Visit note: state forestry nursery, seedling houses

The nursery waters conifer seedlings by hand lance and loses trays to uneven watering. It wants a travelling irrigation boom that runs the length of the house overhead, leaving the floor free. It buys by public tender: the lowest compliant price wins, and every figure below will be checked at handover. Other nurseries use the same house, so plan for 150 machines a year at about 8,000 euro ex works.

**House**
- The bay is 8 m between column centres. Columns are 100 mm wide; keep 60 mm clear of each.
- It is just over 72 m long inside, with a truss every 4 m, its lower chord 3.4 m above the floor. The machine may load a truss with 2 kN.
- Crop stands from 10 m to 65 m from the near gable. The first 10 m is storage.
- No piece over 7 m fits the lorry.

**Watering**
- From 0.2 to 1.5 litres per square metre in one pass, at 3 to 15 m/min. Either half of the bay must also run alone. No dripping afterwards.
- Spray tips about 1.2 m above the floor at their lowest setting. One person must be able to raise them at least 200 mm, in steps under 75 mm.

**Supplies**
- Water at 6 bar through a G3/4 coupling on the near gable side.
- 230 V single phase, connected load at most 420 W, with 30 mA residual-current protection. Electrical gear to IP54; the air is wet and carries fertiliser.

**Safety**
- It runs unattended at night. If it sticks, drive and water must stop within 5 s.
- Barrows get left in the way: a boom end may push with at most 100 N.
- People walk underneath, so a knock must not bring anything down.
- Emergency stops on the machine and at the gable.

Our workshop is a sheet-metal and tube-welding shop. No tool for this job may cost over 1,000 euro, and the lathe takes nothing longer than 600 mm.

The designer's answer:

**What the house and the barrow decide**

1. **Load cases.** I allow 84 kg for the wet carriage and boom. The worst truss carries that, about 36 kg of track and about 26 kg of gathered hose: 146 kg, or 1.4 kN. The second case is a boom end caught on a barrow, nearly 3.9 m from the middle.

**Rails that people can walk under**

2. **Two overhead rails, 850 mm apart.** A single rail needs fewer hangers, but a 7.7 m boom would roll and yaw about it. Two rails carry both moments on flanged wheels and guide shoes.

3. **DN32 pipe, 42.4 x 4 mm, galvanised S235.** The track has 144 m of pipe, about 550 kg. In stainless, at some 3 euro more a kilogram, it would add about 1,600 euro, which the price cannot bear. Taken as a lone 4 m span, the busier rail sees 470 N x 4 m / 4 plus about 200 N m from pipe and gathered hose. Over 3,400 mm³ at a tapped hole, 670 N m gives 197 MPa against 235. The pipes therefore run on over the hangers and join 1 m from them, where they bend least. I estimate 83 MPa and 24 mm of sag, to be tested.

4. **Hooks from outside.** A 16 mm bar reaches under each rail, leaving the top and inner side free. Its upright stands 75 mm from the rail's axis: 900 N x 75 mm / 402 mm³ = 168 MPa. S235 would leave a factor of only 1.4, so the hooks are S355. A row of holes in the drop bars sets the level on the truss.

5. **Keepers at the four corners.** Each closes round the rail except for a 32 mm throat. The 22 mm saddles pass it; the 42.4 mm pipe cannot. They catch after 5 mm of lift. Claws do the same on the hose trolleys.

**Moving, but not pushing hard**

6. **One driven axle, rubber-tyred.** Bare nylon would slip on wet zinc. Hose drag of about 60 N, rolling drag of about 10 N and 25 N for speeding up make 95 N, or 2.9 N m at a 60 mm wheel. A 1,400 rpm motor through 15:1 gives 17.6 m/min.

7. **A 0.25 kW motor on a converter.** Top speed needs only 95 N x 0.293 m/s = 28 W. At 3 m/min, however, the motor runs at 8.5 Hz and its fan hardly cools. There it gives about 0.24 N m of its rated 1.7. At 70% efficiency it draws 357 W at full load; 0.37 kW would break the 420 W limit.

8. **Gearmotor below, belt up to the axle.** On the axle itself, the reducer would pass 3 mm under the hanger struts, less than the keepers' 5 mm of lift. It hangs 160 mm lower and drives through an A-section belt and equal pulleys. A jack screw sets the tension.

9. **A friction hub that slips at 4.5 N m.** The reducer could give about 20 N m, and dry tyres could push with some 290 N. The hub stops at 4.5 / 0.03 = 150 N. A caught boom end also jams the guide shoes, 750 mm apart. With a friction coefficient of 0.1, about 70 N reaches the barrow; with none, 150 - 10 = 140 N. I size the boom for 85 N; 140 N would overload its pipe, so the hub's setting is still open.

10. **Plain 20 mm axles in UCP204 pillow blocks.** At 918 mm they are too long for the lathe, so they are bright bar with milled keyways. Bending is 230 N x 75 mm / 785 mm³ = 22 MPa, before belt pull.

11. **A magnet collar on the undriven axle.** It stops turning when the carriage stops, even while the hub slips. After 2 s without a pulse the motor stops and the valves close, which takes another 2 s.

**A boom that is light and stays level**

12. **DN25 aluminium pipe with wire stays.** Without stays, each 3.36 m overhang would sag about 100 mm under some 18 N/m. Stays at 1,560 and 3,245 mm hold it. In the snag, the R1 thread at the tee sees 85 N x 2,215 mm / 1,314 mm³ = 143 MPa, below the 170 MPa I allow for 6063-T6.

13. **Two posts, 50 x 25 x 1.5 mm.** The snag puts 370 N on the nearer one: 370 N x 1,104 mm / 2,660 mm³ = 154 MPa.

14. **Height by hand.** A powered lift would cost a second drive for a seasonal job. Square U-bolts clamp the posts. With the nuts slack, one post at a time is raised and a spring plunger catches it every 50 mm, over 250 mm.

**Water without a dragged hose**

15. **Hose and cable on 33 trolleys.** Sixty metres of full hose dragged over the floor would need some 270 N, more than the drive gives. A reel would need a water swivel and slip rings. The trolleys run on the left rail, are towed by ropes shorter than the hose loops, and park over the first 8 m.

16. **Two sections, twenty triple nozzles at 400 mm.** A blind joiner separates the halves, each with its own valve. Tips for 0.79, 1.58 and 2.37 L/min at 3 bar turn into place by hand. Check valves stop dripping.

17. **A barrier under the parked hose.** The gathered loops and their steel tow ropes hang about 1.5 m above the storage floor, where they would meet a walker's face. Two frames of 30 mm square tube, 600 mm wide and 1 m high with a knee rail, fence them off from the gable to 8.3 m. They weigh about 78 kg together and are screwed or pegged to the floor. Someone leaning with 300 N on the middle of a tube gives 300 N x 4,090 mm / 4 / 1,865 mm³ = 164 MPa against 235. The gable stop sits 75 mm outside the barrier's left side and is reached from there, so that floor must stay clear; from the right one has to walk some 17 m round. That stays open: a second stop is needed right of the barrier.

**Making 150 a year without dear tools**

- Track: sawn and drilled pipe, laser-cut saddles, bent hooks. Hangers are welded in a jig that sets the gauge, then galvanised.
- Carriage: 30 mm square 304 tube round a 40 x 80 mm cross beam, all sawn square, so TIG joints need no mitres. Brackets are laser-cut, with folds only where needed.
- Wheels: turned PA6. Moulds would exceed the tool limit.
- Cabinet: folded DC01, welded, then powder-coated.
- Barrier: S235 tube and flat bar, sawn square, welded into two frames 4.15 m long, then galvanised.
- Bought: motor, reducer, belt, friction hub, bearings, valves, filter with regulator, nozzles, switches and all electronics.

**Putting it up and looking after it**

1. Weld and finish the frame, hangers, cabinet and barrier.
2. Build up the axles and bolt them on; hang the gearmotor and tension the belt.
3. Hang the wired cabinet, then fit the water group behind the cross beam.
4. Hang and splice the rails, run the carriage on from the far end (before the last 3 m of rail go up, if the gable is closed), then close the trolleys round the rail.
5. Fit stops, supply bracket and gable box.
6. Clamp on the posts; fit pipe, nozzles and stays.
7. Connect hoses and cables, flush through the end caps, level the boom.
8. Stand the barrier under the parked hose and fix it to the floor.

Valves and filter come off at unions. Cables enter the cabinet from below. The gable box holds the 30 mA breaker and a mushroom stop; the other stop is on the pendant at the right post.

**Against the nursery's list**

- Column clearance 60 mm: met, 82 mm, or about 79 mm with guide play.
- Truss load 2 kN: met by estimate, 1.4 kN.
- Crop from 10 to 65 m: met; between its buffers the boom can reach 8.5 to 71.3 m.
- Longest piece 7 m: met, 6 m.
- Speed 3 to 15 m/min: top speed met, 17.6; motor temperature at 3 m/min to be tested.
- 0.2 to 1.5 L/m²: 0.11 to about 1.8 by calculation, to be tested. With both halves on the coarse tips, pressure falls to about 2.4 bar. Evenness across the bay isn't shown: the fans' overlap at crop height has to be worked out.
- Halves separately: met. No dripping: to be tested.
- Tips at about 1.2 m: met by estimate, 1.21 m at a hanger and 1.18 m at mid-span, where the rails sag. Lift 200 mm in steps under 75 mm: met, 250 in steps of 50. Lifting by one person, about 125 N a post wet: to be tested.
- 6 bar and G3/4: met; hose and filter are rated 16 bar, the valves 10.
- 230 V: met. 420 W: not shown, with about 30 W left for losses after motor and controls; the motor's and converter's data sheets must settle it.
- 30 mA protection: met. Both stops: fitted, but the gable one is open as to reach from the right.
- IP54: to be tested on the finished cabinet. Fertiliser in the air: corrosion where aluminium pipe meets stainless tees is still to be assessed.
- Stop within 5 s: 4 s by design, to be tested.
- 100 N at the boom end: not shown, as the 70 N relies on shoe friction. Without it the hub may pass only 110 N x 0.03 m = 3.3 N m, less an allowance for momentum, yet driving takes 2.9. If no setting does both, the boom ends need contact guards that stop the drive; settle this before release, then test.
- Nothing falls: keepers and claws provided; knock test to be done.
- Lathe limit: met, the longest turned piece is 164 mm. Tool limit: not shown; jigs and bending tools must be priced.
- 8,000 euro: not costed; the parts list must be priced before the tender. Galvanised pipe, hand height setting, a standard gearmotor and the absence of moulds serve it.

Weak spots I accept: the rails give about 1 mm per 26 N sideways at mid-span, so a snag there moves them some 14 mm. There is no brake; the worm's friction holds only on level rails. Parked hose loops hang about 1.5 m above the storage floor, at head height. The barrier keeps people out from under them, and the nursery loses that strip of storage, 8.3 m by 0.6 m. It wanted the floor free, so this miss stays open until it agrees; otherwise the loops must hang above head height. One risk I do not accept is still open: on its way home the carriage pushes gathered loops and ropes ahead of it at the same height, and beyond 8.3 m no barrier keeps people clear of them. It needs a contact guard ahead of the loops that stops the drive, or loops above head height.

design.py (build123d, millimetres) builds the pieces and their assembly, and ends with product, the parts list, where each made piece names the folder of its shop programs. Its other words: bodies: what moves as one, the first standing still; joins: how the copies of a body hold; joints: a tree, each at 0 in the pose drawn; stops: copies that meet at the end of a range; loops: pins that close a linkage; couples: gears, screws, belts and cables; followers: pushed along until they touch; cables: drawn only; order: each copy with the way it comes from, and how far; show: about six seconds of the product at work; stands: false if it is held, hung or bolted down; mounted: what a wall, door or bench holds; along: threaded on before the wire is fixed; yearly: how many are made in a year; spec: the ratings, loads, sizes and flows of such a product; drives: what moves each axis; tools: tool points with their payload. Part 1 of 4:

FILE: design.py
"""Twin-rail travelling irrigation boom for an 8 m greenhouse bay. x runs along the boom, y along the rails."""
import math

from build123d import *


X, Y, Z = Vector(1, 0, 0), Vector(0, 1, 0), Vector(0, 0, 1)
ORIGIN = (0, 0, 0)
BOTH = (-1, 1)
CLEAR = {4: 4.5, 5: 5.5, 6: 6.6, 8: 9, 10: 11}
FLATS = {4: 7, 5: 8, 6: 10, 8: 13, 10: 16, 12: 18, 16: 24}
NUT_H = {4: 3.2, 5: 4.7, 6: 5.2, 8: 6.8, 10: 8.4}
WASHER_T = {6: 1.6, 8: 1.6, 10: 2}
RIVET_NUT = {4: (6, 10), 5: (7, 12), 8: (11, 16)}  # hole, length
SEAL_T = 1.5  # bonded seals
G1, G34, G12, G14 = 33.25, 26.44, 20.96, 13.16  # pipe threads ISO 228 (G) and ISO 7-1 (R, Rp); tapers are drawn plain
PITCH = {4: 0.7, 5: 0.8, 6: 1, 8: 1.25, 10: 1, 12: 1, 16: 1.5, 22: 1.5, 35: 1.5, G1: 2.309, G34: 1.814, G12: 1.814, G14: 1.337}
EDGE = 0.5  # lead-in chamfers
TIPS_Z = 1210  # the nozzle tips, with the boom right down; heights count from the floor
PIPE_Z = TIPS_Z + 93

# Track
RAIL_D, RAIL_X, RAIL_Z = 42.4, 425, PIPE_Z + 1355  # DN32 pipe
RAIL_WALL, RAIL_L, END_RAIL_L = 4, 6000, 3000  # the rails run on over the hangers and meet 1 m from them, where they bend least
SPAN, TRACK_END = 4000, 12770
RAIL_COUNT = 11  # a 72 m house, for 62.8 m of travel
TRACK_L = RAIL_COUNT * RAIL_L + 2 * END_RAIL_L
TRACK_START, RAIL_UNDER = TRACK_END - TRACK_L, RAIL_Z - RAIL_D / 2
JOINT_YS = [TRACK_START + END_RAIL_L + k * RAIL_L for k in range(RAIL_COUNT + 1)]
RAIL_YS = [y + RAIL_L / 2 for y in JOINT_YS[:-1]]
SPLICE_D, SPLICE_WALL, SPLICE_L, SPLICE_BOLTS = 32, 5, 320, (30, 130)  # two bolts draw it tight into the bottom of each rail
END_HANGER, END_STATION, BOLT_PAIR = 50, 150, 50  # from the track's ends
HANGER_YS = [TRACK_START + END_HANGER, *range(TRACK_START + SPAN, TRACK_END, SPAN), TRACK_END - END_HANGER]
PARK_SPANS = 2  # the hose parks behind the home stops
ANCHOR_Y, HOME_Y, FAR_Y = TRACK_START + END_STATION, HANGER_YS[PARK_SPANS], TRACK_END - END_STATION
SADDLE_W, SADDLE_L, SADDLE_T = 22, 80, 5  # welded in a jig, which sets the gauge
HOOK_D, HOOK_R, HOOK_OUT, HOOK_TOP, HOOK_IN, HOOK_HOLE = 16, 32, 75, 115, 100, 8.2
HOOK_LOW = -(RAIL_D / 2 + SADDLE_T + HOOK_D / 2)
TIE_D, TIE_WALL, TIE_L = 21.3, 2.5, 790
DRAIN_D, DRAIN_SPAN = 10, 590  # for the zinc bath
DROP_W, DROP_T, DROP_L, DROP_END = 25, 4, 1020, 15
DROP_HOLES = [0, *range(130, 1000, 50)]  # the row sets the level on the truss
STOP_T, STOP_W, STOP_BACK, STOP_FACE, STOP_H, STOP_GAP = 8, 130, 45, 70, 72, 46
BUFFER_D, BUFFER_L, BUFFER_X, BUFFER_Z = 30, 40, 41, 54
HOME_T, HOME_W, HOME_TIP, HOME_X = 6, 70, 40, 330  # the home stops hang inside the trolleys' way
HOME_FACE, FAR_FACE = HOME_Y + TIE_D / 2 + HOME_T + BUFFER_L, FAR_Y - STOP_FACE - BUFFER_L
DOG_T, DOG_L, DOG_IN, DOG_OUT, DOG_H = 3, 170, 15, 46, 37
DOG_YS = (HOME_FACE + DOG_L / 2, FAR_FACE - DOG_L / 2)
ANCHOR_T, ANCHOR_W, ANCHOR_FACE, ANCHOR_H, MAINS_BELOW, ANCHOR_HOLE_X = 4, 70, 52, 175, 45, 22
BACKSTOP_W, BACKSTOP_FACE, BACKSTOP_H = 40, 160, 35  # for the last trolley
MAGNET_W, MAGNET_L, MAGNET_H, MAGNET_AHEAD = 20, 60, 70, 310  # the sensor passes its middle this far before the buffer

# Wheels and axles
WHEEL_D, WHEEL_L, WHEEL_X, FLANGE_D, FLANGE_T, WHEEL_EDGE = 60, 80, 395, 80, 10, 3
IDLE_COLLAR, IDLE_COLLAR_L = 72, 32
CAP_D, RECESS = 32, 15
TYRE_SEAT, TYRE_LIP, TYRE_L = 52, 56, 62  # bare nylon would slip on a wet rail
AXLE_D, AXLE_PLAY, AXLE_Y = 20, 0.03, 280  # bright bar h9
AXLE_Z = RAIL_Z + RAIL_D / 2 + WHEEL_D / 2
WHEEL_SEAT = WHEEL_X + WHEEL_L - RECESS
AXLE_L = 2 * (WHEEL_SEAT - 1)
KEY_W, KEY_DEEP, KEY_TOP, LONG_KEY, SHORT_KEY = 6, 3.5, 2.8, 50, 20  # DIN 6885
END_WASHER_D, END_WASHER_T, END_TAP, END_DRILL = 28, 3, 16, 20
BEARING_H, BEARING_BOLTS, BEARING_FOOT, BEARING_OUT, BEARING_IN, GRUB_X = 33.3, 95, 14, 18.3, 12.7, 14  # UCP204
SPACER_D, SPACER_BORE = 30, 20.5
PULSE_D, PULSE_W, PULSE_X, PULSE_TAB_T, PULSE_TAB_W = 52, 12, 300, 3, 30  # a magnet collar on the idle axle tells that the carriage moves

# Carriage frame
TUBE, TUBE_WALL, TUBE_R, VENT = 30, 2, 3, 4
SIDE_X, END_Y, END_L, MIDDLE_Y, UPRIGHT_X = 350, 425, 810, -30, 250
SIDE_L, MIDDLE_L = 2 * END_Y + TUBE, 2 * SIDE_X + TUBE
FRAME_TOP = AXLE_Z - BEARING_H
BEARING_YS = [s * AXLE_Y + e * BEARING_BOLTS / 2 for s in BOTH for e in BOTH]
SPACER_L = WHEEL_X - SIDE_X - BEARING_OUT
WHEEL_KEY_X, PULLEY_KEY_X = (WHEEL_X + WHEEL_SEAT) / 2, SPACER_L / 2 - WHEEL_X
BEAM_W, BEAM_H, BEAM_Z = 40, 80, RAIL_Z - 200
BEAM_TOP, BEAM_UNDER = BEAM_Z + BEAM_H / 2, BEAM_Z - BEAM_H / 2
STRUT_L, UPRIGHT_L = FRAME_TOP - TUBE - BEAM_TOP, FRAME_TOP + TUBE - BEAM_TOP
SHOE_Y, SHOE_BAR, SHOE_BOLTS, SHOE_TAP, SHOE_DRILL = 375, 45, 20, 23, 27
SHOE_PLAY, LEAD_IN, LEAD_IN_L = 2.5, 3, 10  # the wheels' flanges, with 2.7 mm, guide together with the shoes
SHOE_BOLT_Z, SHOE_AXIS = FRAME_TOP - TUBE / 2 - RAIL_Z, RAIL_X - SIDE_X - TUBE / 2
SHOE_L, BUMPER_Z = SHOE_AXIS - RAIL_D / 2 - SHOE_PLAY, SHOE_BOLT_Z + TUBE
# A keeper at each corner closes round the rail but for a throat that passes the saddles; it catches after 5 mm of lift or spread
KEEPER_T, KEEPER_BORE, KEEPER_RISE, KEEPER_THROAT = 6, 52, 1.5, 32
KEEPER_EDGE = [(-SHOE_AXIS, -10), (-36, -22), (30, -22), (36, -12), (36, 24), (18, 44), (-SHOE_AXIS, 44)]
PUSH_T, PUSH_ROPE_AT = 4, (43, 8)  # the plate that meets and tows the first trolley
PUSH_EDGE = [(-20, 26), (28, 26), (28, -2), (58, -2), (58, 56), (-20, 56)]
SHOE_BOLT_YS = [s * SHOE_Y + e * SHOE_BOLTS / 2 for s in BOTH for e in BOTH]
GUSSET_T, GUSSET_EDGE = 2, [(20, 0), (40, 50), (170, 148), (170, 170)]
PLATE_T, PLATE_W, PLATE_H, CLAMP_Y, CLAMP_Z = 4, 90, 130, 29.2, 51
SHELF_T, SHELF_L, SHELF_W, SHELF_X, SHELF_Y = 3, 160, 100, -400, -35
VEE_T, VEE_Y, BOBBIN_Z, SENSOR_AT, SENSOR_HOLE = 5, -52, 95, (-28, 141), 12.5
VEE_EDGE = [(-14, 0), (14, 0), (26, 110), (-12, 157), (-44, 157), (-44, 110)]
VEE_WINDOW = [(-7, 12), (6, 12), (13, 72), (-23, 72)]
BOBBIN_D, BOBBIN_L, BOBBIN_EDGE, BOBBIN_RIM, BOBBIN_RIM_AT, BOBBIN_TAP, BOBBIN_DRILL = 36, 42, 2, 48, (10, 20), 23, 28
SWITCH_X, SWITCH_SCREWS, SWITCH_H, SWITCH_HEAD, LEVER_L = -380, 30, 26, 80, 60

# Drive
MOTOR_RPM, RATIO = 1400, 15
PULLEY_DATUM, PULLEY_D, PULLEY_W, PULLEY_HUB = 71, 77.6, 20, 36
GROOVE_W, GROOVE_DEEP, GROOVE_ANGLE, BELT_H, BELT_L = 13, 12, 34, 8, 630  # ISO 4183 groove, ISO 4184 section A; the belt's cogs are left out
BELT_SPAN, BELT_RISE = (BELT_L - math.pi * PULLEY_DATUM) / 2, 160
GEAR = Vector(-268, math.sqrt(BELT_SPAN**2 - BELT_RISE**2) - AXLE_Y, AXLE_Z - BELT_RISE)
GEAR_SIDE, GEAR_HUB, GEAR_BORE, GEAR_PILOT, GEAR_PCD, WORM_BELOW, GEAR_INPUT = 36.5, 39, 18, 60, 75, 40, 70  # NMRV040
MOTOR = GEAR + (0, -GEAR_INPUT, -WORM_BELOW)
MOTOR_FLANGE, MOTOR_SPIGOT, MOTOR_PCD, MOTOR_SHAFT, MOTOR_FLANGE_T = 160, 110, 130, 14, 10  # IEC 71 B5
MOTOR_L, COWL_D, COWL_L, TERMINAL_Y = 225, 130, 78, -104
SLIP_D, SLIP_BARREL, SLIP_L, SLIP_FLANGE, SLIP_DISC, SLIP_WEB, SLIP_RECESS, SLIP_NUT_H = 45, 35, 33, 8.5, 2.5, 6, 47, 8  # friction hub in the lower pulley
SLIP_SPRING_T, SLIP_SPRING_FREE, SLIP_SPRING_FITTED, SLIP_TORQUE = 0.8, 1.6, 1.2, 4500  # 350 N on two linings, N mm
SLIP_BUSH_D, SLIP_BUSH_L, SLIP_BUSH_PRESS = 39, 5, 0.04  # ISO 3547 bush, on which the pulley turns while it slips
SLIP_SEAT = SLIP_FLANGE + SLIP_DISC
SLIP_NUT_Z = SLIP_SEAT + SLIP_WEB + 2 * SLIP_DISC + SLIP_SPRING_FITTED
SHAFT_COLLAR, COLLAR_L = 28, WHEEL_X - SLIP_L + GEAR.X - GEAR_HUB
SHAFT_IN, SHAFT_OUT = 2 * GEAR_HUB - 1, COLLAR_L + SLIP_L - 1  # from the collar's face on the reducer
MOUNT_T, MOUNT_W, MOUNT_FRONT, MOUNT_LUG, LUG_H, SLOT_L = 4, 110, -60, 134, 46, 41
MOUNT_X = TUBE / 2 - SIDE_X - GEAR.X
MOUNT_BOLTS = [(x, y) for x in (-12, 24) for y in (-28, 28)]
CHEEK_T, CHEEK_W, CHEEK_LOW, CHEEK_TOP, CHEEK_TOE = 6, 100, -46, FRAME_TOP - MOUNT_T - GEAR.Z, 40
LIP_Y, LIP_H, LIP_END, JACK_X, JACK_BELOW, JACK_L = 70, 26, 4, -10, 33, 90  # the jack screw draws the belt tight
LIP_Z = CHEEK_TOP + MOUNT_T - JACK_BELOW

# Posts and boom
PIPE_D = 33.7  # DN25
PIPE_WALL, PIPE_THREAD, FEED_HOLE, BOOM_END, NOZZLE_COUNT = 4, 18, 10, 3860, 20  # the caps pass 100 mm columns by 80 mm
NOZZLE_PITCH, TURRET_Y, TURRET_Z, STRAP_SCREW_Y, STRAP_PIN_Y = 400, 48, -42, -25, 25
NOZZLE_XS = [NOZZLE_PITCH * (k - (NOZZLE_COUNT - 1) / 2) for k in range(NOZZLE_COUNT)]
JOINER_D, JOINER_L, JOINER_WEB, TEE_X, TEE_L, TEE_H = 40, 52, 4, 1675, 60, 33
INNER_PIPE = (JOINER_L / 2 - PIPE_THREAD, TEE_X - TEE_L / 2 + PIPE_THREAD)
OUTER_PIPE = (TEE_X + TEE_L / 2 - PIPE_THREAD, BOOM_END)
POST_W, POST_D, POST_WALL, POST_X, POST_FOOT = 25, 50, 1.5, 535, PIPE_Z + 30
POST_TOP = BEAM_Z + CLAMP_Z + 4
POST_IN, POST_L = POST_X - POST_W / 2, POST_TOP - POST_FOOT
BEAM_L = 2 * (POST_IN - PLATE_T)
LIFT = 250
# With the U-bolts four turns slack, one post at a time is lifted a hole; a spring plunger reaches across the slack and catches it until the nuts are tight
INDEX_PITCH, INDEX_HOLE, INDEX_BELOW, PLUNGER_D, PLUNGER_STROKE, PLUNGER_THREAD, PLUNGER_L = 50, 7, 55, 6, 10, 17, 22
LIFT_STOP_Z = BEAM_Z - PLATE_H / 2 - LIFT - 6.5
SPREADER_L, EYE_Y, EYE_OUT = 430, 200, 16
EYE_Z = POST_TOP + POST_W / 2
FOOT_T, FOOT_W, FOOT_L, FOOT_H, FOOT_BOLT_ZS, U_BOLT_X, U_BOLT_Y = 4, 68, 40, 82, (POST_FOOT + 22, POST_FOOT + 52), 499, PIPE_D / 2 + 4
FOOT_Z = PIPE_Z + PIPE_D / 2
STAY_XS, STAY_EAR, TURNBUCKLE_L, CLIP_ALONG = (-3245, -1560, 1560, 3245), 28, 130, 110
PENDANT_W, PENDANT_H, PENDANT_D, LID_D, PENDANT_WALL, PENDANT_Z, PENDANT_BOLTS = 90, 150, 55, 15, 3, PIPE_Z + 210, 90
PENDANT_DEVICES = [(-21, 36), (21, 36), (-21, -24), (21, -24)]
LID_SCREWS = [(x * 37, y * 67) for x in BOTH for y in BOTH]
PENDANT_GLANDS = [(x, -PENDANT_H / 2, 28) for x in (15, -15)]

# Water group, behind the cross beam
HOSE_D, TAIL_HEX, BARB_L, PORT_THREAD = 29, 8, 35, 14
WATER_Y, WATER_Z, VALVE_XS, FILTER_X, VALVE_L, FILTER_L, ELBOW_DROP = 130, BEAM_Z + 65, (-375, -315), -255, 80, 105, 30
UNION_THREAD, UNION_COLLAR, UNION_NECK, FLAT_SEAL_T, FLAT_SEAL_GAP = 12, 3, 14, 2.5, 2  # valves and filter go on without being turned
UNION_H, REGULATOR_AT = TAIL_HEX + UNION_THREAD + FLAT_SEAL_GAP, Vector(0, 28, -38)
HOSE_BELOW = BEAM_UNDER - WATER_Z + FILTER_L + ELBOW_DROP
MANIFOLD_X, MANIFOLD_L, MANIFOLD_W, MANIFOLD_H = -225, 175, 40, 50
GALLERY_D, GALLERY_Z, GALLERY_L, PORT_CORE, PORT_TAP, PORT_DRILL, THROAT = 19, 34, 160, 24.5, 17, 21, 16
PORT_XS = [x - MANIFOLD_X for x in (*VALVE_XS, FILTER_X)]
MANIFOLD_BOLT_XS, MANIFOLD_BOLT_Z = (-120, -60), 12
BRACKET_T, BRACKET_W, BRACKET_LOW, BRACKET_STEP, BRACKET_TOP = 3, 90, -97, -6, 24
HUB_X, HUB_SCREWS, HUB_PORTS, HUB_H, PLUG_L = -30, 140, (-50, -30, -10, 10, 30, 50), 20, 34  # sensor and valve distribution box

# Cabinet, from the middle of its back
CABINET = Vector(0, 40, BEAM_Z - 320)
CAB_W, CAB_H, CAB_D, CAB_T, BODY_D, GUTTER, RIM_D = 400, 500, 200, 1.2, 178, 20, 194
DOOR_D, DOOR_H, PIVOT_IN, DOOR_AJAR = 18, CAB_H - 2 * WASHER_T[6], 9, 40
DOOR_T = 2
PIVOT = Vector(PIVOT_IN - CAB_W / 2, PIVOT_IN - CAB_D, 0)
DOOR_OPEN, CHECK_ARM, CHECK_STUD, CHECK_W, CHECK_T, CHECK_PLAY = 100, 130, Vector(200, 40), 20, 3, 0.5  # slotted door check on the roof, from the hinge
CHECK_SHUT, CHECK_OPEN = ((CHECK_STUD - (X * CHECK_ARM).rotate(Axis.Z, -angle)).length for angle in (0, DOOR_OPEN))
PIN_D, PIN_L, PIN_HOLE, TAB_T, TAB_L = 6, 14, 6.8, 3, 45
GASKET_T, GASKET_W, GASKET_IN, GASKET_R = 6, 14, 14, 6
DEVICE_HOLE, DEVICE_DEEP, LOCK_X, LEGEND_BELOW = 22.5, 42, 155, 29  # IEC 60947-5-1 22 mm devices
DOOR_DEVICES = [(-80, 128), (80, 128), (-80, 28), (80, 28)]
GLAND_HOLE, GLAND_XS, GLAND_Y, GLAND_H = 16.5, (-54, -18, 18, 54), -90, 25
AERIAL_X, AERIAL_Y, AERIAL_L = 165, -140, 80  # on the roof, behind the door
TYPE_PLATE_AT = (161, -225)
STRAP_T, STRAP_W, STRAP_X, STRAP_BOLT_ZS, CAB_BOLT_Z = 6, 60, 160, (BEAM_Z - 20, BEAM_Z + 23), 200
STRAP_BOLTS = [(s * STRAP_X, z - BEAM_Z) for s in BOTH for z in STRAP_BOLT_ZS]
CAB_BOLTS = [(x * STRAP_X, z * CAB_BOLT_Z) for x in BOTH for z in BOTH]
BACKPLATE_W, BACKPLATE_H, BACKPLATE_T = 350, 440, 2
BACKPLATE_Y = -(CAB_T + SEAL_T + NUT_H[8] + BACKPLATE_T)
DIN_L, DIN_H, DIN_ZS, DIN_SCREW_X = 280, 7.5, (130, -70), 132  # EN 60715 35 mm rail
MODULES = {  # x, rail, width, height, depth
    "breaker": (-106, 0, 36, 85, 70), "contactor": (-63, 0, 45, 77, 82), "supply": (-12, 0, 53, 90, 55), "logic": (52, 0, 72, 90, 55),
    "radio": (107, 0, 35, 90, 58), "earth": (-118, 1, 12, 48, 42), "mains": (-102, 1, 18, 48, 42), "terminals": (-52, 1, 80, 48, 42),
    "left relay": (0, 1, 16, 78, 62), "right relay": (18, 1, 16, 78, 62), "converter": (86, 1, 72, 142, 128)}
FLOOR_STUD, DOOR_STUD, ROOF_STUD, FRAME_STUD_X = (-130, -90), (-140, -150), (20, -14), 90

# Supply box on the near gable, 1.45 m above the path
SUPPLY_AT, SUPPLY_W, SUPPLY_H, SUPPLY_D = (-800, TRACK_START, TIPS_Z + 250), 130, 240, 60
SUPPLY_RAIL_Y, SUPPLY_EARTH_X, SUPPLY_STOP_Y = 25, 38, -75
SUPPLY_SCREWS = [(x * 57, y * 112) for x in BOTH for y in BOTH]
SUPPLY_GLANDS, SUPPLY_INLET = [(x, SUPPLY_H / 2, 30) for x in (-30, 30)], (30, -SUPPLY_H / 2, 30)
WINDOW_W, WINDOW_H, FLAP_D = 44, 56, 18

# Barrier on the storage floor, round the parked hose: two frames, clear of the gable and of each other
BARRIER_L, BARRIER_W, BARRIER_H, BARRIER_GAP, BARRIER_T, BARRIER_SCREWS = 4150, 600, 1000, 20, 5, 440
BARRIER_MIDDLE, BARRIER_TOP = BARRIER_H / 2, BARRIER_H - BARRIER_T
BARRIER_YS = [TRACK_START + BARRIER_GAP + BARRIER_L / 2 + k * (BARRIER_L + BARRIER_GAP) for k in (0, 1)]

# Hose trolleys, from the rail's axis
TROLLEY_COUNT, TROLLEY_FIRST, FESTOON_START, LOOP_DEPTH = 33, -1850, ANCHOR_Y, 670
TROLLEY_PITCH = (TROLLEY_FIRST - FESTOON_START) / TROLLEY_COUNT
TROLLEY_YS = [TROLLEY_FIRST - k * TROLLEY_PITCH for k in range(TROLLEY_COUNT)]
ROLLER_D, ROLLER_RIM, ROLLER_W, ROLLER_BORE, ROLLER_SEAT, WHEELBASE = 36, 50, 46, 19, 21.92, 110
GROOVE_R, ROLLER_Z = RAIL_D / 2 + 0.7, (RAIL_D + ROLLER_D) / 2
RACE_D, RACE_W = 22, 7  # bearing 608
SEAT_DEEP, SEAT_W = (ROLLER_W + RACE_W) / 2, RACE_W + 0.1
ROLLER_MOUTH, BEAD_BORE, BEAD_LAND, BEAD_RAMP = 22.2, 21.3, 0.8, 1.2  # the bearing snaps in behind a bead, which keeps it when the nylon swells
MOUTH_DEEP = SEAT_DEEP - SEAT_W - BEAD_LAND - BEAD_RAMP
TROLLEY_T, TROLLEY_W, TROLLEY_TOP, TROLLEY_OUT = 2, 160, 56, 25
BOSS_D, BOSS_L, BOSS_TAP = 12, 35, 12  # ISO 13918 weld stud with an inside thread
TROLLEY_IN = BOSS_L + RACE_W / 2  # the cradle passes the magnets by 28 mm
CLAW_X, CLAW_Z, CLAW_W, CLAW_RELIEF, NECK_W, NECK_LOW = 17, -18, 40, 8, 70, -155  # claws reach under the rail from both sides
GUIDE_CLAW_X, GUIDE_CLAW_Z = 16, -17.2  # the cheek's catches after 1.3 mm of lift; the cradle's stand 2 mm off, so that a stout pipe is never pinched
EAR_Y, EAR_X, EAR_H, PAD_D, PAD_L = 105, 14, 30, 20, 20  # ears and a rubber pad keep parked trolleys apart
PAD_Z, PARK_PITCH = TROLLEY_TOP - EAR_H / 2, 2 * EAR_Y + PAD_L
BOW_R, BOW_W, BOW_ANGLE, BOW_Z = 80, 58, 80, -218  # the hose saddle
HOSE_X, MAINS_D, MAINS_X, TIE_HOLE, TIE_HOLE_X, TIE_ANGLE = -4, 9, 15.5, 5, 25, 30
HOSE_Z = RAIL_Z + BOW_Z + BOW_R + HOSE_D / 2
ROPE_Y, ROPE_Z, ROPE_SAG = 24, -60, 570

# Sleeves that bolts clamp through: diameter, wall, length
SLEEVE = {"block": (16, 2.5, TUBE - TUBE_WALL), "shoe": (10, 1.5, TUBE - TUBE_WALL), "strap": (14, 2.5, CABINET.Y + BEAM_W / 2 - TUBE_WALL),
          "foot": (14, 2.5, POST_W - POST_WALL), "eye": (10, 1.5, POST_W - POST_WALL), "trolley": (12, 1.5, TROLLEY_OUT - RACE_W / 2)}
SLEEVE_HOLE = {name: d + 0.5 for name, (d, *_) in SLEEVE.items()}


# Features

def at(point, way=Z, x=None):
    """A place whose z axis points that way."""
    return Plane(point, x_dir=x or (Y if abs(way.X) > 0.9 else X), z_dir=way).location


def block(x, y, z, mode=Mode.ADD):
    with Locations((sum(x) / 2, sum(y) / 2, sum(z) / 2)):
        Box(*(abs(b - a) for a, b in (x, y, z)), mode=mode)


def about(size, middle=0):
    return middle - size / 2, middle + size / 2


def rod(d, start, way, length, mode=Mode.ADD):
    with Locations(Plane(start, z_dir=way)):
        Cylinder(d / 2, length, align=(Align.CENTER, Align.CENTER, Align.MIN), mode=mode)


def bore(d, start, way, length):
    rod(d, start, way, length, Mode.SUBTRACT)


def through(d, way, *points, length=120):
    for point in points:
        bore(d, Vector(point) - way * (length / 2), way, length)


def outline(points, plane=Plane.XZ, radius=0):
    with BuildSketch(plane) as sketch:
        Polygon(*points, align=None)
        if radius:
            fillet(sketch.vertices(), radius)
    return sketch.sketch


def pad(w, h, radius, plane=Plane.XY, wall=0):
    """A rectangle with round corners; with a wall, the section of a tube."""
    with BuildSketch(plane) as sketch:
        RectangleRounded(w, h, radius)
        if wall:
            RectangleRounded(w - 2 * wall, h - 2 * wall, max(radius - wall, 1), mode=Mode.SUBTRACT)
    return sketch.sketch


def slot(length, width, place):
    with BuildSketch(Plane(place)) as sketch:
        SlotOverall(length, width)
    return sketch.sketch


def hexagon(flats, z=0):
    with BuildSketch(Plane.XY.offset(z)) as sketch:
        RegularPolygon(flats / 2, 6, major_radius=False)
    return sketch.sketch


def folded(points, t, plane):
    """The section of a sheet with square bends; the metal lies left of the points."""
    radius = t if t < 3 else t + 1
    face = [Vector(p) for p in points]
    left = [Z.cross(b - a).normalized() * t for a, b in zip(face, face[1:])]
    back = [face[0] + left[0], *(p + a + b for p, a, b in zip(face[1:], left, left[1:])), face[-1] + left[-1]]
    with BuildSketch(plane) as sketch:
        Polygon(*face, *back[::-1], align=None)
        for p, q, a, b in zip(face[1:], back[1:], left, left[1:]):
            outer, inner = (p, q) if a.cross(b).Z > 0 else (q, p)
            fillet(sketch.vertices().sort_by_distance(inner)[0], radius)
            fillet(sketch.vertices().sort_by_distance(outer)[0], radius + t)
    return sketch.sketch


def bent_rod(d, points, radius):
    """The section and the path of a round bar that is bent through the points."""
    with BuildLine() as path:
        FilletPolyline(*points, radius=radius)
    with BuildSketch(Plane(points[0], z_dir=Vector(points[1]) - points[0])) as sketch:
        Circle(d / 2)
    return sketch.sketch, path.wire()


def eye(centre, way, d, wire):
    with Locations(Plane(centre, z_dir=way)):
        Torus((d + wire) / 2, wire / 2)


def hub_keyway(d, z):
    block((0, d / 2 + KEY_TOP), about(KEY_W), z, Mode.SUBTRACT)


def end_tap(start, way):
    bore(6, start, way, END_TAP)
    bore(5, start, way, END_DRILL)


def bolt_circle(d):
    return [(a * d / math.sqrt(8), b * d / math.sqrt(8)) for a in BOTH for b in BOTH]


def groove_half(depth):
    return GROOVE_W / 2 - depth * math.tan(math.radians(GROOVE_ANGLE / 2))


# Track pieces

RAIL_HOLES = [s * (RAIL_L / 2 - y) for s in BOTH for y in SPLICE_BOLTS]
RAIL_TAPS = [y for hanger in (-SPAN / 2, 0, SPAN / 2) for y in about(BOLT_PAIR, hanger)]  # those that meet no saddle drain the pipe
HOME_RAIL_TAPS = [*RAIL_TAPS, *about(BOLT_PAIR, DOG_YS[0] - RAIL_YS[0])]
END_RAIL_HOLES = [END_RAIL_L / 2 - y for y in SPLICE_BOLTS]
END_RAIL_TAPS = [y for station in (END_HANGER, TRACK_END - DOG_YS[1]) for y in about(BOLT_PAIR, station - END_RAIL_L / 2)]
STOP_HOLES = about(BOLT_PAIR, END_STATION - END_RAIL_L / 2)
SPLICE_TAPS = [s * y for s in BOTH for y in SPLICE_BOLTS]


def drilled_pipe(d, wall, length, taps, holes=(), cross_holes=()):
    with BuildPart() as pipe:
        with BuildSketch(Plane.XZ):
            Circle(d / 2)
            Circle(d / 2 - wall, mode=Mode.SUBTRACT)
        extrude(amount=length / 2, both=True)
        with BuildSketch():
            for size, ys in ((8, taps), (CLEAR[8], holes)):
                for y in ys:
                    with Locations((0, y)):
                        Circle(size / 2)
        extrude(amount=-d, mode=Mode.SUBTRACT)
        through(CLEAR[8], Z, *[(0, y, 0) for y in cross_holes])
    return pipe.part


def make_rail():
    return drilled_pipe(RAIL_D, RAIL_WALL, RAIL_L, RAIL_TAPS, RAIL_HOLES)


def make_home_rail():
    return drilled_pipe(RAIL_D, RAIL_WALL, RAIL_L, HOME_RAIL_TAPS, RAIL_HOLES)


def make_end_rail():
    return drilled_pipe(RAIL_D, RAIL_WALL, END_RAIL_L, END_RAIL_TAPS, END_RAIL_HOLES, STOP_HOLES)


def make_splice():
    return drilled_pipe(SPLICE_D, SPLICE_WALL, SPLICE_L, SPLICE_TAPS)


def make_hook():
    with BuildPart() as hook:
        sweep(*bent_rod(HOOK_D, [(SADDLE_W / 2, 0, HOOK_LOW), (-HOOK_OUT, 0, HOOK_LOW), (-HOOK_OUT, 0, HOOK_TOP), (HOOK_IN, 0, HOOK_TOP)], HOOK_R))
        through(HOOK_HOLE, Y, (0, 0, HOOK_TOP))
    return hook.part


def make_saddle():
    with BuildPart() as saddle:
        extrude(pad(SADDLE_W, SADDLE_L, 4), SADDLE_T)
        through(CLEAR[8], Z, *[(0, y, 0) for y in about(BOLT_PAIR)])
    return saddle.part


def make_hanger_strut():
    with BuildPart() as strut:
        rod(TIE_D, (-TIE_L / 2, 0, 0), X, TIE_L)
        through(TIE_D - 2 * TIE_WALL, X, ORIGIN, length=TIE_L)
        for x in about(DRAIN_SPAN):
            bore(DRAIN_D, (x, 0, 0), -Z, TIE_D)
    return strut.part


def make_drop_bar():
    with BuildPart() as bar:
        block(about(DROP_W), about(DROP_T), (-DROP_END, DROP_L - DROP_END))
        through(CLEAR[8], Y, *[(0, 0, z) for z in DROP_HOLES])
    return bar.part


def make_end_stop():
    with BuildPart() as stop:
        extrude(folded([(-STOP_BACK, -STOP_T), (STOP_FACE, -STOP_T), (STOP_FACE, STOP_H)], STOP_T, Plane.YZ), STOP_W / 2, both=True)
        block(about(STOP_GAP), (STOP_FACE - 3 * STOP_T, STOP_FACE), (-STOP_T, STOP_H), Mode.SUBTRACT)
        through(CLEAR[8], Z, *[(0, y, 0) for y in about(BOLT_PAIR)])
        through(CLEAR[8], Y, *[(s * BUFFER_X, STOP_FACE, BUFFER_Z) for s in BOTH])
    return stop.part


def make_home_stop():
    half = [(HOME_TIP / 2, BUMPER_Z - HOME_TIP / 2), (HOME_W / 2, HOOK_TOP + TIE_D / 2)]
    with BuildPart() as stop:
        extrude(outline(half + [(-x, z) for x, z in half[::-1]], Plane.XZ, 6), HOME_T, dir=Y)
        through(CLEAR[8], Y, (0, 0, BUMPER_Z))
    return stop.part


def make_trolley_stop():
    with BuildPart() as stop:
        extrude(folded([(-STOP_BACK, 0), (BACKSTOP_FACE, 0), (BACKSTOP_FACE, BACKSTOP_H)], ANCHOR_T, Plane.YZ), BACKSTOP_W / 2, both=True)
        through(CLEAR[8], Z, *[(0, y, 0) for y in about(BOLT_PAIR)])
    return stop.part


def make_trip_dog():
    with BuildPart() as dog:
        extrude(folded([(-DOG_OUT, DOG_H), (-DOG_OUT, -DOG_T), (DOG_IN, -DOG_T)], DOG_T, Plane.XZ), DOG_L / 2, both=True)
        through(CLEAR[8], Z, *[(0, y, 0) for y in about(BOLT_PAIR)])
    return dog.part


def make_supply_bracket():
    hose = HOSE_Z - RAIL_UNDER
    with BuildPart() as bracket:
        extrude(folded([(STOP_BACK, 0), (-ANCHOR_FACE - ANCHOR_T, 0), (-ANCHOR_FACE - ANCHOR_T, -ANCHOR_H)], ANCHOR_T, Plane.YZ), ANCHOR_W / 2, both=True)
        through(CLEAR[8], Z, *[(0, y, 0) for y in about(BOLT_PAIR)])
        through(math.ceil(G34), Y, (0, -ANCHOR_FACE, hose))
        through(GLAND_HOLE, Y, (MAINS_X, -ANCHOR_FACE, hose - MAINS_BELOW))
        through(CLEAR[6], Y, *[(s * ANCHOR_HOLE_X, -ANCHOR_FACE, ROPE_Z + RAIL_D / 2) for s in BOTH])  # earth bolt, tow rope
    return bracket.part


def make_barrier_tube(length):
    with BuildPart() as tube:
        extrude(pad(TUBE, TUBE, TUBE_R, wall=TUBE_WALL), length / 2, both=True)
        for z in about(length - TUBE):
            bore(DRAIN_D, (0, 0, z), X, TUBE)
    return tube.part


def make_barrier_tie():
    with BuildPart() as tie:  # the same bar caps the legs and stands on the floor, where its holes take screws
        extrude(pad(BARRIER_W, TUBE, TUBE_R), BARRIER_T)
        through(CLEAR[10], Z, *[(x, 0, 0) for x in about(BARRIER_SCREWS)])
    return tie.part


def make_trolley_cradle():
    back = TROLLEY_IN + TROLLEY_T
    with BuildPart() as cradle:
        for y in about(TROLLEY_W - CLAW_W):
            extrude(folded([(CLAW_X, CLAW_Z), (back, CLAW_Z), (back, TROLLEY_TOP)], TROLLEY_T, Plane.XZ.offset(y)), CLAW_W / 2, both=True)
        block((TROLLEY_IN, back), about(TROLLEY_W), (CLAW_Z + CLAW_RELIEF, TROLLEY_TOP))
        block((TROLLEY_IN, back), about(NECK_W), (NECK_LOW, 0))
        fillet(cradle.edges().filter_by(Axis.X).group_by(Axis.Z)[0], 5)
        through(CLEAR[6], X, *[(0, s * ROPE_Y, ROPE_Z) for s in BOTH])
    return cradle.part


def make_trolley_cheek():
    back = -TROLLEY_OUT - TROLLEY_T
    with BuildPart() as cheek:
        extrude(folded([(back, TROLLEY_TOP), (back, GUIDE_CLAW_Z), (-GUIDE_CLAW_X, GUIDE_CLAW_Z)], TROLLEY_T, Plane.XZ), TROLLEY_W / 2, both=True)
        tip = cheek.faces().sort_by(Axis.X)[-1]
        chamfer(tip.edges().filter_by(Axis.Z), LEAD_IN_L, LEAD_IN, reference=tip)
        extrude(folded([(EAR_X, EAR_Y), (back, EAR_Y), (back, -EAR_Y), (EAR_X, -EAR_Y)], TROLLEY_T, Plane.XY.offset(PAD_Z)), EAR_H / 2, both=True)
        through(CLEAR[8], X, *[(0, y, ROLLER_Z) for y in about(WHEELBASE)])
        through(CLEAR[6], Y, (0, EAR_Y, PAD_Z))
    return cheek.part


def make_hose_saddle():
    with BuildPart() as saddle:
        with BuildSketch(Plane(ORIGIN, X, (-Y).rotate(Axis.X, -BOW_ANGLE))):
            with Locations((TROLLEY_IN - BOW_W / 2, BOW_R - TROLLEY_T / 2)):
                Rectangle(BOW_W, TROLLEY_T)
        revolve(axis=Axis.X, revolution_arc=2 * BOW_ANGLE)
        for s in BOTH:
            bore(TIE_HOLE, (TIE_HOLE_X, 0, 0), Z.rotate(Axis.X, s * TIE_ANGLE), 2 * BOW_R)
    return saddle.part


def make_trolley_wheel():
    with BuildPart() as wheel:
        Cylinder(ROLLER_RIM / 2, ROLLER_W)
        Hole(ROLLER_BORE / 2)
        bore(BEAD_BORE, Z * (ROLLER_W / 2), -Z, SEAT_DEEP)
        bore(ROLLER_MOUTH, Z * (ROLLER_W / 2), -Z, MOUTH_DEEP)
        with Locations(Z * (ROLLER_W / 2 - MOUTH_DEEP - BEAD_RAMP / 2)):
            Cone(BEAD_BORE / 2, ROLLER_MOUTH / 2, BEAD_RAMP, mode=Mode.SUBTRACT)
        bore(ROLLER_SEAT, Z * (-RACE_W / 2), Z, SEAT_W)
        chamfer([edge for end in (0, -1) for edge in wheel.edges().group_by(Axis.Z)[end]], EDGE)
        Torus(ROLLER_D / 2 + GROOVE_R, GROOVE_R, mode=Mode.SUBTRACT)
    return wheel.part


# Frame pieces

def make_side_beam():
    with BuildPart() as beam:
        extrude(pad(TUBE, TUBE, TUBE_R, Plane.XZ, TUBE_WALL), SIDE_L / 2, both=True)
        through(CLEAR[10], Z, *[(0, y, 0) for y in BEARING_YS])
        for y in BEARING_YS:
            bore(SLEEVE_HOLE["block"], (0, y, 0), Z, TUBE)
        for y in SHOE_BOLT_YS:
            through(CLEAR[6], X, (0, y, 0))
            bore(SLEEVE_HOLE["shoe"], (0, y, 0), -X, TUBE)
    return beam.part


def make_end_tube():
    with BuildPart() as tube:
        extrude(pad(TUBE, TUBE, TUBE_R, Plane.YZ, TUBE_WALL), END_L / 2, both=True)
        for x in about(SWITCH_SCREWS, SWITCH_X):
            bore(RIVET_NUT[4][0], (x, 0, 0), Z, TUBE)
    return tube.part


def make_middle_tube():
    with BuildPart() as tube:
        extrude(pad(TUBE, TUBE, TUBE_R, Plane.YZ, TUBE_WALL), MIDDLE_L / 2, both=True)
    return tube.part


def make_frame_strut():
    with BuildPart() as strut:
        extrude(pad(TUBE, TUBE, TUBE_R, wall=TUBE_WALL), STRUT_L)
        bore(VENT, (0, 0, STRUT_L / 2), Y, TUBE)
    return strut.part


def make_upright():
    with BuildPart() as upright:
        extrude(pad(TUBE, TUBE, TUBE_R, wall=TUBE_WALL), UPRIGHT_L)
    return upright.part


def make_cross_beam():
    with BuildPart() as beam:
        extrude(pad(BEAM_W, BEAM_H, TUBE_R, Plane.YZ, TUBE_WALL), BEAM_L / 2, both=True)
        for x, z in STRAP_BOLTS:
            through(CLEAR[8], Y, (x, 0, z))
            bore(SLEEVE_HOLE["strap"], (x, 0, z), Y, BEAM_W)
        for x in about(HUB_SCREWS, HUB_X):
            bore(RIVET_NUT[4][0], (x, 0, 0), Y, BEAM_W)
        bore(RIVET_NUT[8][0], (FILTER_X, 0, 0), -Z, BEAM_H)
    return beam.part


def make_sleeve(name):
    d, wall, length = SLEEVE[name]
    with BuildPart() as sleeve:
        rod(d, ORIGIN, Z, length)
        bore(d - 2 * wall, ORIGIN, Z, length)
    return sleeve.part


def make_gusset():
    with BuildPart() as gusset:
        extrude(outline(GUSSET_EDGE + [(-y, z) for y, z in GUSSET_EDGE[::-1]], Plane.XY, 2), GUSSET_T)
    return gusset.part


def make_end_plate():
    with BuildPart() as plate:
        extrude(pad(PLATE_W, PLATE_H, 6), PLATE_T)
        with GridLocations(2 * CLAMP_Y, 2 * CLAMP_Z, 2, 2):
            Hole(CLEAR[8] / 2)
        through(10, Z, (0, INDEX_BELOW))  # M10x1
    return plate.part


def make_keeper():
    with BuildPart() as keeper:
        extrude(outline(KEEPER_EDGE, Plane.XZ, 3), KEEPER_T / 2, both=True)
        through(KEEPER_BORE, Y, (0, 0, KEEPER_RISE))
        block(about(KEEPER_THROAT), about(KEEPER_T), (-KEEPER_BORE, 0), Mode.SUBTRACT)
    return keeper.part


def make_push_plate():
    with BuildPart() as plate:
        extrude(outline(PUSH_EDGE, Plane.XY, 5), PUSH_T)
        through(CLEAR[6], Z, PUSH_ROPE_AT)
    return plate.part


def make_sensor_tab():
    length = SIDE_X + TUBE / 2 - PULSE_X + PULSE_TAB_W / 2
    with BuildPart() as tab:
        extrude(pad(length, PULSE_TAB_W, 6, Plane(((length - PULSE_TAB_W) / 2, 0, 0))), -PULSE_TAB_T)
        through(SENSOR_HOLE, Z, ORIGIN)
    return tab.part


def make_shelf():
    with BuildPart() as shelf:
        extrude(pad(SHELF_L, SHELF_W, 12), SHELF_T)
    return shelf.part


def make_sensor_bracket():
    with BuildPart() as bracket:
        extrude(outline(VEE_EDGE, Plane.XY, 2), VEE_T)
        extrude(outline(VEE_WINDOW, Plane.XY, 3), VEE_T, mode=Mode.SUBTRACT)
        through(CLEAR[8], Z, (0, BOBBIN_Z))
        through(SENSOR_HOLE, Z, SENSOR_AT)
    return bracket.part


def make_bobbin():
    with BuildPart() as bobbin:
        rod(BOBBIN_D, ORIGIN, Z, BOBBIN_L)
        chamfer(bobbin.edges().filter_by(GeomType.CIRCLE), BOBBIN_EDGE)
        rod(BOBBIN_RIM, (0, 0, BOBBIN_RIM_AT[0]), Z, BOBBIN_RIM_AT[1] - BOBBIN_RIM_AT[0])
        bore(8, ORIGIN, Z, BOBBIN_TAP)
        bore(6.8, ORIGIN, Z, BOBBIN_DRILL)
    return bobbin.part


def make_motor_plate():
    with BuildPart() as plate:
        extrude(folded([(MOUNT_LUG, -LUG_H), (MOUNT_LUG, 0), (MOUNT_FRONT, 0)], MOUNT_T, Plane.YZ.offset(MOUNT_X)), MOUNT_W)
        for point in MOUNT_BOLTS:
            extrude(slot(SLOT_L, CLEAR[8], at(point, Z, Y)), -MOUNT_T, mode=Mode.SUBTRACT)
        through(CLEAR[6], Y, (JACK_X, MOUNT_LUG, -JACK_BELOW))
    return plate.part


def make_manifold_bracket():
    beam, seat = BEAM_W / 2 - WATER_Y + BRACKET_T, -MANIFOLD_W / 2
    with BuildPart() as bracket:
        section = [(beam, BRACKET_LOW), (beam, BRACKET_STEP), (seat, BRACKET_STEP), (seat, BRACKET_TOP)]
        extrude(folded(section, BRACKET_T, Plane.YZ.offset(sum(MANIFOLD_BOLT_XS) / 2)), BRACKET_W / 2, both=True)
        through(CLEAR[6], Y, *[(x, seat, MANIFOLD_BOLT_Z) for x in MANIFOLD_BOLT_XS])
    return bracket.part


# Running gear and drive

AXLE_KEYWAYS = [(-WHEEL_KEY_X, LONG_KEY), (PULLEY_KEY_X, SHORT_KEY), (WHEEL_KEY_X, LONG_KEY)]
SHAFT_KEYWAYS = [(-GEAR_HUB, LONG_KEY, GEAR_BORE), (COLLAR_L + SLIP_L / 2, SHORT_KEY, AXLE_D)]


def make_axle():
    with BuildPart() as axle:
        rod(AXLE_D - AXLE_PLAY, (-AXLE_L / 2, 0, 0), X, AXLE_L)
        chamfer(axle.edges().filter_by(GeomType.CIRCLE), EDGE)
        for x, length in AXLE_KEYWAYS:
            extrude(slot(length, KEY_W, at((x, 0, AXLE_D / 2 - KEY_DEEP))), KEY_W, mode=Mode.SUBTRACT)
        for s in BOTH:
            end_tap((s * AXLE_L / 2, 0, 0), X * -s)
    return axle.part


def flanged_wheel(tyred):
    with BuildPart() as wheel:
        rod(FLANGE_D, ORIGIN, Z, FLANGE_T)
        chamfer(wheel.edges().filter_by(GeomType.CIRCLE), 1)
        rod(TYRE_LIP if tyred else WHEEL_D, ORIGIN, Z, WHEEL_L)
        if not tyred:
            rod(IDLE_COLLAR, Z * WHEEL_L, -Z, IDLE_COLLAR_L)
        fillet(wheel.edges().sort_by(Axis.Z)[-1], WHEEL_EDGE)
        if tyred:
            revolve(outline([(TYRE_SEAT / 2, FLANGE_T), (WHEEL_D / 2, FLANGE_T), (WHEEL_D / 2, FLANGE_T + TYRE_L), (TYRE_SEAT / 2, FLANGE_T + TYRE_L)]), Axis.Z, mode=Mode.SUBTRACT)
        bore(AXLE_D, ORIGIN, Z, WHEEL_L)
        bore(CAP_D, (0, 0, WHEEL_L), -Z, RECESS)
        chamfer([wheel.edges().group_by(Axis.Z)[end].sort_by(SortBy.RADIUS)[0] for end in (0, -1)], EDGE)
        hub_keyway(AXLE_D, (0, WHEEL_L))
    return wheel.part


def make_drive_wheel():
    return flanged_wheel(True)


def make_idle_wheel():
    return flanged_wheel(False)


def make_guide_shoe():
    with BuildPart() as shoe:
        block((0, SHOE_L), about(SHOE_BAR), about(SHOE_BAR))
        face = shoe.faces().sort_by(Axis.X)[-1]
        chamfer(face.edges().filter_by(Axis.Z), LEAD_IN_L, LEAD_IN, reference=face)
        for y in about(SHOE_BOLTS):
            bore(6, (0, y, SHOE_BOLT_Z), X, SHOE_TAP)
            bore(5, (0, y, SHOE_BOLT_Z), X, SHOE_DRILL)
    return shoe.part


def make_spacer():
    with BuildPart() as spacer:
        rod(SPACER_D, ORIGIN, Z, SPACER_L)
        through(SPACER_BORE, Z, ORIGIN)
        chamfer(spacer.edges().filter_by(GeomType.CIRCLE), EDGE)
    return spacer.part


def make_end_washer():
    with BuildPart() as washer:
        rod(END_WASHER_D, ORIGIN, Z, END_WASHER_T)
        through(CLEAR[6], Z, ORIGIN)
    return washer.part


def belt_groove():
    return outline([(PULLEY_D / 2 - depth, PULLEY_W / 2 + s * groove_half(depth)) for s, depth in ((-1, -1), (1, -1), (1, GROOVE_DEEP), (-1, GROOVE_DEEP))])


def make_pulley():
    with BuildPart() as pulley:
        rod(PULLEY_D, ORIGIN, Z, PULLEY_W)
        rod(PULLEY_HUB, ORIGIN, Z, SPACER_L)
        through(AXLE_D, Z, ORIGIN)
        chamfer([e for e in pulley.edges().filter_by(GeomType.CIRCLE) if abs(e.radius - PULLEY_HUB / 2) > 1], EDGE)
        revolve(belt_groove(), Axis.Z, mode=Mode.SUBTRACT)
        hub_keyway(AXLE_D, (0, SPACER_L))
    return pulley.part


def make_motor_pulley():
    with BuildPart() as pulley:
        rod(PULLEY_D, ORIGIN, Z, PULLEY_W)
        bore(SLIP_RECESS, ORIGIN, Z, SLIP_SEAT)
        bore(SLIP_RECESS, Z * (SLIP_SEAT + SLIP_WEB), Z, PULLEY_W)
        chamfer([edge for end in (0, -1) for edge in pulley.edges().group_by(Axis.Z)[end]], EDGE)
        through(SLIP_BUSH_D, Z, ORIGIN)
        chamfer(pulley.edges().filter_by(GeomType.CIRCLE).group_by(SortBy.RADIUS)[0].sort_by(Axis.Z)[0], EDGE)
        revolve(belt_groove(), Axis.Z, mode=Mode.SUBTRACT)
    return pulley.part


def make_output_shaft():
    with BuildPart() as shaft:
        rod(GEAR_BORE - AXLE_PLAY, ORIGIN, -Z, SHAFT_IN)
        rod(AXLE_D - AXLE_PLAY, ORIGIN, Z, SHAFT_OUT)
        rod(SHAFT_COLLAR, ORIGIN, Z, COLLAR_L)
        chamfer([shaft.edges().sort_by(Axis.Z)[end] for end in (0, -1)], EDGE)
        for z, length, d in SHAFT_KEYWAYS:
            extrude(slot(length, KEY_W, at((d / 2 - KEY_DEEP, 0, z), X, Z)), KEY_W, mode=Mode.SUBTRACT)
        end_tap((0, 0, -SHAFT_IN), Z)
        end_tap((0, 0, SHAFT_OUT), -Z)
    return shaft.part


def make_reducer_hanger():
    outside = -GEAR_SIDE - CHEEK_T
    with BuildPart() as hanger:
        extrude(folded([(CHEEK_TOE, CHEEK_TOP), (outside, CHEEK_TOP), (outside, CHEEK_LOW)], CHEEK_T, Plane.XZ), CHEEK_W / 2, both=True)
        extrude(folded([(LIP_END, LIP_Y), (outside, LIP_Y), (outside, 0)], CHEEK_T, Plane.XY.offset(LIP_Z)), LIP_H / 2, both=True)
        through(CLEAR[6], Y, (JACK_X, LIP_Y, LIP_Z))
        through(GEAR_PILOT + 0.3, X, ORIGIN)
        through(CLEAR[6], X, *[(0, y, z) for y, z in bolt_circle(GEAR_PCD)])
        through(CLEAR[8], Z, *[(x, y, CHEEK_TOP) for x, y in MOUNT_BOLTS])
    return hanger.part


# Posts, spray pipe and manifold

FOOT_HOLE_ZS = [z - POST_FOOT for z in FOOT_BOLT_ZS]
POST_HOLES = [*((SLEEVE_HOLE["foot"], z) for z in FOOT_HOLE_ZS), (RIVET_NUT[8][0], LIFT_STOP_Z - POST_FOOT),
              *((INDEX_HOLE, BEAM_Z - INDEX_BELOW - lift - POST_FOOT) for lift in range(0, LIFT + 1, INDEX_PITCH)),
              *((RIVET_NUT[5][0], z - POST_FOOT) for z in about(PENDANT_BOLTS, PENDANT_Z))]  # in the inner wall


def make_post():
    with BuildPart() as post:
        extrude(pad(POST_W, POST_D, TUBE_R, wall=POST_WALL), POST_L)
        through(CLEAR[8], X, *[(0, 0, z) for z in FOOT_HOLE_ZS])
        for d, z in POST_HOLES:
            bore(d, (0, 0, z), X, POST_W)
    return post.part


def make_spreader():
    with BuildPart() as spreader:
        extrude(pad(POST_W, POST_W, TUBE_R, Plane.XZ, POST_WALL), SPREADER_L / 2, both=True)
        for s in BOTH:
            through(CLEAR[6], Z, (0, s * EYE_Y, 0))
            bore(SLEEVE_HOLE["eye"], (0, s * EYE_Y, 0), -Z, POST_W)
    return spreader.part


def make_post_foot():
    with BuildPart() as foot:
        extrude(folded([(0, FOOT_H), (0, 0), (FOOT_L, 0)], FOOT_T, Plane.XZ), FOOT_W / 2, both=True)
        through(CLEAR[8], X, *[(0, 0, z - FOOT_Z) for z in FOOT_BOLT_ZS])
        through(CLEAR[8], Z, *[(POST_IN - U_BOLT_X, s * U_BOLT_Y, 0) for s in BOTH])
    return foot.part


def feed_holes(start, end):
    return [x - start for x in NOZZLE_XS if start < x < end]


def spray_pipe(start, end):
    with BuildPart() as pipe:
        rod(G1, ORIGIN, X, end - start)
        rod(PIPE_D, (PIPE_THREAD, 0, 0), X, end - start - 2 * PIPE_THREAD)
        bore(PIPE_D - 2 * PIPE_WALL, ORIGIN, X, end - start)
        for x in feed_holes(start, end):
            bore(FEED_HOLE, (x, 0, 0), -Z, PIPE_D)
    return pipe.part


def make_inner_pipe():
    return spray_pipe(*INNER_PIPE)


def make_outer_pipe():
    return spray_pipe(*OUTER_PIPE)

def make_joiner():
    with BuildPart() as joiner:
        Cylinder(JOINER_D / 2, JOINER_L)
        chamfer(joiner.edges().filter_by(GeomType.CIRCLE), 1)
        for s in BOTH:  # the web parts the two sections
            bore(G1, (0, 0, s * JOINER_WEB / 2), Z * s, JOINER_L)
    return joiner.part


def make_manifold():
    with BuildPart() as manifold:
        block((-MANIFOLD_L, 0), about(MANIFOLD_W), (0, MANIFOLD_H))
        bore(GALLERY_D, (0, 0, GALLERY_Z), -X, GALLERY_L)
        bore(G12, (0, 0, GALLERY_Z), -X, PORT_TAP)
        for x in PORT_XS:
            for d, depth in ((G34, PORT_TAP), (PORT_CORE, PORT_DRILL), (THROAT, GALLERY_Z)):
                bore(d, (x, 0, 0), Z, depth)
        through(CLEAR[6], Y, *[(x, 0, MANIFOLD_BOLT_Z) for x in MANIFOLD_BOLT_XS])
    return manifold.part


# Cabinet pieces

RIM_X, RIM_Z = CAB_W / 2 - GUTTER, CAB_H / 2 - GUTTER


def make_cabinet_shell():
    side = [(RIM_X, -RIM_D), (RIM_X, -BODY_D), (CAB_W / 2, -BODY_D), (CAB_W / 2, 0)]
    with BuildPart() as shell:
        extrude(folded(side + [(-x, y) for x, y in side[::-1]], CAB_T, Plane.XY), CAB_H / 2, both=True)
        for s in BOTH:
            block(about(2 * (RIM_X + CAB_T + 0.2)), (-RIM_D, CAB_T - BODY_D), (s * RIM_Z, s * CAB_H), Mode.SUBTRACT)
        through(CLEAR[8], Y, *[(x, 0, z) for x, z in CAB_BOLTS])
    return shell.part


def cabinet_end(*holes):
    with BuildPart() as end:
        section = [(-RIM_D, GUTTER), (-BODY_D, GUTTER), (-BODY_D, 0), (-CAB_T, 0)]
        extrude(folded(section, CAB_T, Plane.YZ), RIM_X + CAB_T, both=True)
        extrude(pad(CAB_W - 2 * CAB_T, BODY_D - 3.5 * CAB_T, CAB_T, Plane((0, 0.75 * CAB_T - BODY_D / 2, 0))), CAB_T)
        for s in BOTH:
            block((s * (RIM_X - CAB_T - 0.2), s * CAB_W), (-RIM_D, 0), (GUTTER - CAB_T - 0.2, 2 * GUTTER), Mode.SUBTRACT)
        through(GLAND_HOLE, Z, *holes)
    return end.part


def make_cabinet_floor():
    return cabinet_end(*[(x, GLAND_Y) for x in GLAND_XS])


def make_cabinet_roof():
    return cabinet_end((-AERIAL_X, AERIAL_Y))


def make_door():
    with BuildPart() as door:
        for plane, across, along in ((Plane.XZ, CAB_W, DOOR_H), (Plane.YZ, DOOR_H, CAB_W)):
            section = [(across / 2, -DOOR_D), (across / 2, 0), (-across / 2, 0), (-across / 2, -DOOR_D)]
            extrude(folded(section, DOOR_T, plane), along / 2 - 2 * DOOR_T - 0.2, both=True)
        for s in BOTH:  # top and bottom flanges run on over the corners
            block(about(CAB_W - 2 * DOOR_T), (s * (DOOR_H / 2 - DOOR_T), s * DOOR_H / 2), (-DOOR_D, -2 * DOOR_T - 0.2))
        through(DEVICE_HOLE, Z, *DOOR_DEVICES, (LOCK_X, 0))
        through(PIN_HOLE, Y, (PIVOT.X, 0, -PIVOT_IN), length=CAB_H)
    return door.part


def make_door_check():
    near, far = CHECK_SHUT - CLEAR[6], CHECK_OPEN + 3
    with BuildPart() as check:
        extrude(slot(far + CHECK_W, CHECK_W, at((far / 2, 0, 0))), CHECK_T)
        extrude(slot(far - near, CLEAR[6], at(((near + far) / 2, 0, 0))), CHECK_T, mode=Mode.SUBTRACT)
        through(CLEAR[6], Z, ORIGIN)
    return check.part


def make_door_gasket():
    with BuildPart() as gasket:
        extrude(pad(CAB_W - 2 * GASKET_IN, CAB_H - 2 * GASKET_IN, GASKET_R, wall=GASKET_W), GASKET_T)
    return gasket.part


def make_hinge_tab():
    with BuildPart() as tab:
        extrude(pad(2 * PIVOT_IN, TAB_L, 6, Plane((0, TAB_L / 2 - PIVOT_IN, 0))), TAB_T)
        through(PIN_D, Z, ORIGIN)
    return tab.part


def make_cabinet_strap():
    high, low = BEAM_TOP - CABINET.Z, -CAB_BOLT_Z - GUTTER
    with BuildPart() as strap:
        extrude(pad(STRAP_W, high - low, 6, Plane(at((0, 0, (high + low) / 2), Y))), STRAP_T)
        through(CLEAR[8], Y, *[(0, 0, s * CAB_BOLT_Z) for s in BOTH], *[(0, 0, z - CABINET.Z) for z in STRAP_BOLT_ZS])
    return strap.part


def make_backplate():
    with BuildPart() as plate:
        extrude(pad(BACKPLATE_W, BACKPLATE_H, 6), -BACKPLATE_T)
        through(CLEAR[8], Z, *CAB_BOLTS)
        through(CLEAR[4], Z, *[(s * DIN_SCREW_X, z) for s in BOTH for z in DIN_ZS])
    return plate.part


# Standard parts

def make_hex_bolt(d, length):
    with BuildPart() as bolt:
        rod(d, ORIGIN, -Z, length)
        chamfer(bolt.edges().sort_by(Axis.Z)[0], 0.6)
        extrude(hexagon(FLATS[d]), {6: 4, 8: 5.3, 10: 6.4}[d])
    return bolt.part


def make_cap_screw(d, length):
    head, key = {4: (7, 3), 5: (8.5, 4), 6: (10, 5), 8: (13, 6)}[d]
    with BuildPart() as screw:
        rod(d, ORIGIN, -Z, length)
        rod(head, ORIGIN, Z, d)
        extrude(hexagon(key, d), -0.55 * d, mode=Mode.SUBTRACT)
    return screw.part


def make_set_screw():
    with BuildPart() as screw:
        rod(6, ORIGIN, -Z, 6)
        extrude(hexagon(3), -2.3, mode=Mode.SUBTRACT)
    return screw.part


def make_nut(d, locking=False):
    with BuildPart() as nut:
        extrude(hexagon(FLATS[d]), NUT_H[d])
        if locking:
            rod(0.9 * FLATS[d], ORIGIN, Z, NUT_H[d] + max(0.3 * d, 1.8))
        through(d, Z, ORIGIN)
    return nut.part


def make_thin_nut(d):
    with BuildPart() as nut:
        extrude(hexagon(FLATS[d]), d / 2)
        through(d, Z, ORIGIN)
    return nut.part


def make_washer(d):
    with BuildPart() as washer:
        rod(2 * d, ORIGIN, Z, WASHER_T[d])
        through(d + (0.4 if d < 10 else 0.5), Z, ORIGIN)
    return washer.part


def make_pin(d, length):
    with BuildPart() as pin:
        rod(d, ORIGIN, Z, length)
    return pin.part


def make_spring_pin():
    with BuildPart() as pin:  # 6.4 across until it is driven in
        rod(PIN_D + 0.08, ORIGIN, Z, PIN_L)
        through(PIN_D - 2.4, Z, ORIGIN)
        block((0, PIN_D), about(0.6), (0, PIN_L), Mode.SUBTRACT)
    return pin.part


def make_key(length):
    with BuildPart() as key:
        extrude(slot(length - 0.2, KEY_W - 0.02, at(ORIGIN)), KEY_W)
    return key.part


def make_square_u_bolt():
    with BuildPart() as bolt:
        sweep(*bent_rod(8, [(-CLAMP_Y, 0, -20), (-CLAMP_Y, 0, POST_W + 4), (CLAMP_Y, 0, POST_W + 4), (CLAMP_Y, 0, -20)], TUBE_R + 4))
    return bolt.part


def make_round_u_bolt():
    with BuildPart() as bolt:
        with BuildSketch():
            with Locations((0, -U_BOLT_Y)):
                Circle(4)
        revolve(axis=Axis.X, revolution_arc=180)
        for s in BOTH:
            rod(8, (0, s * U_BOLT_Y, 0), Z, 35)
    return bolt.part
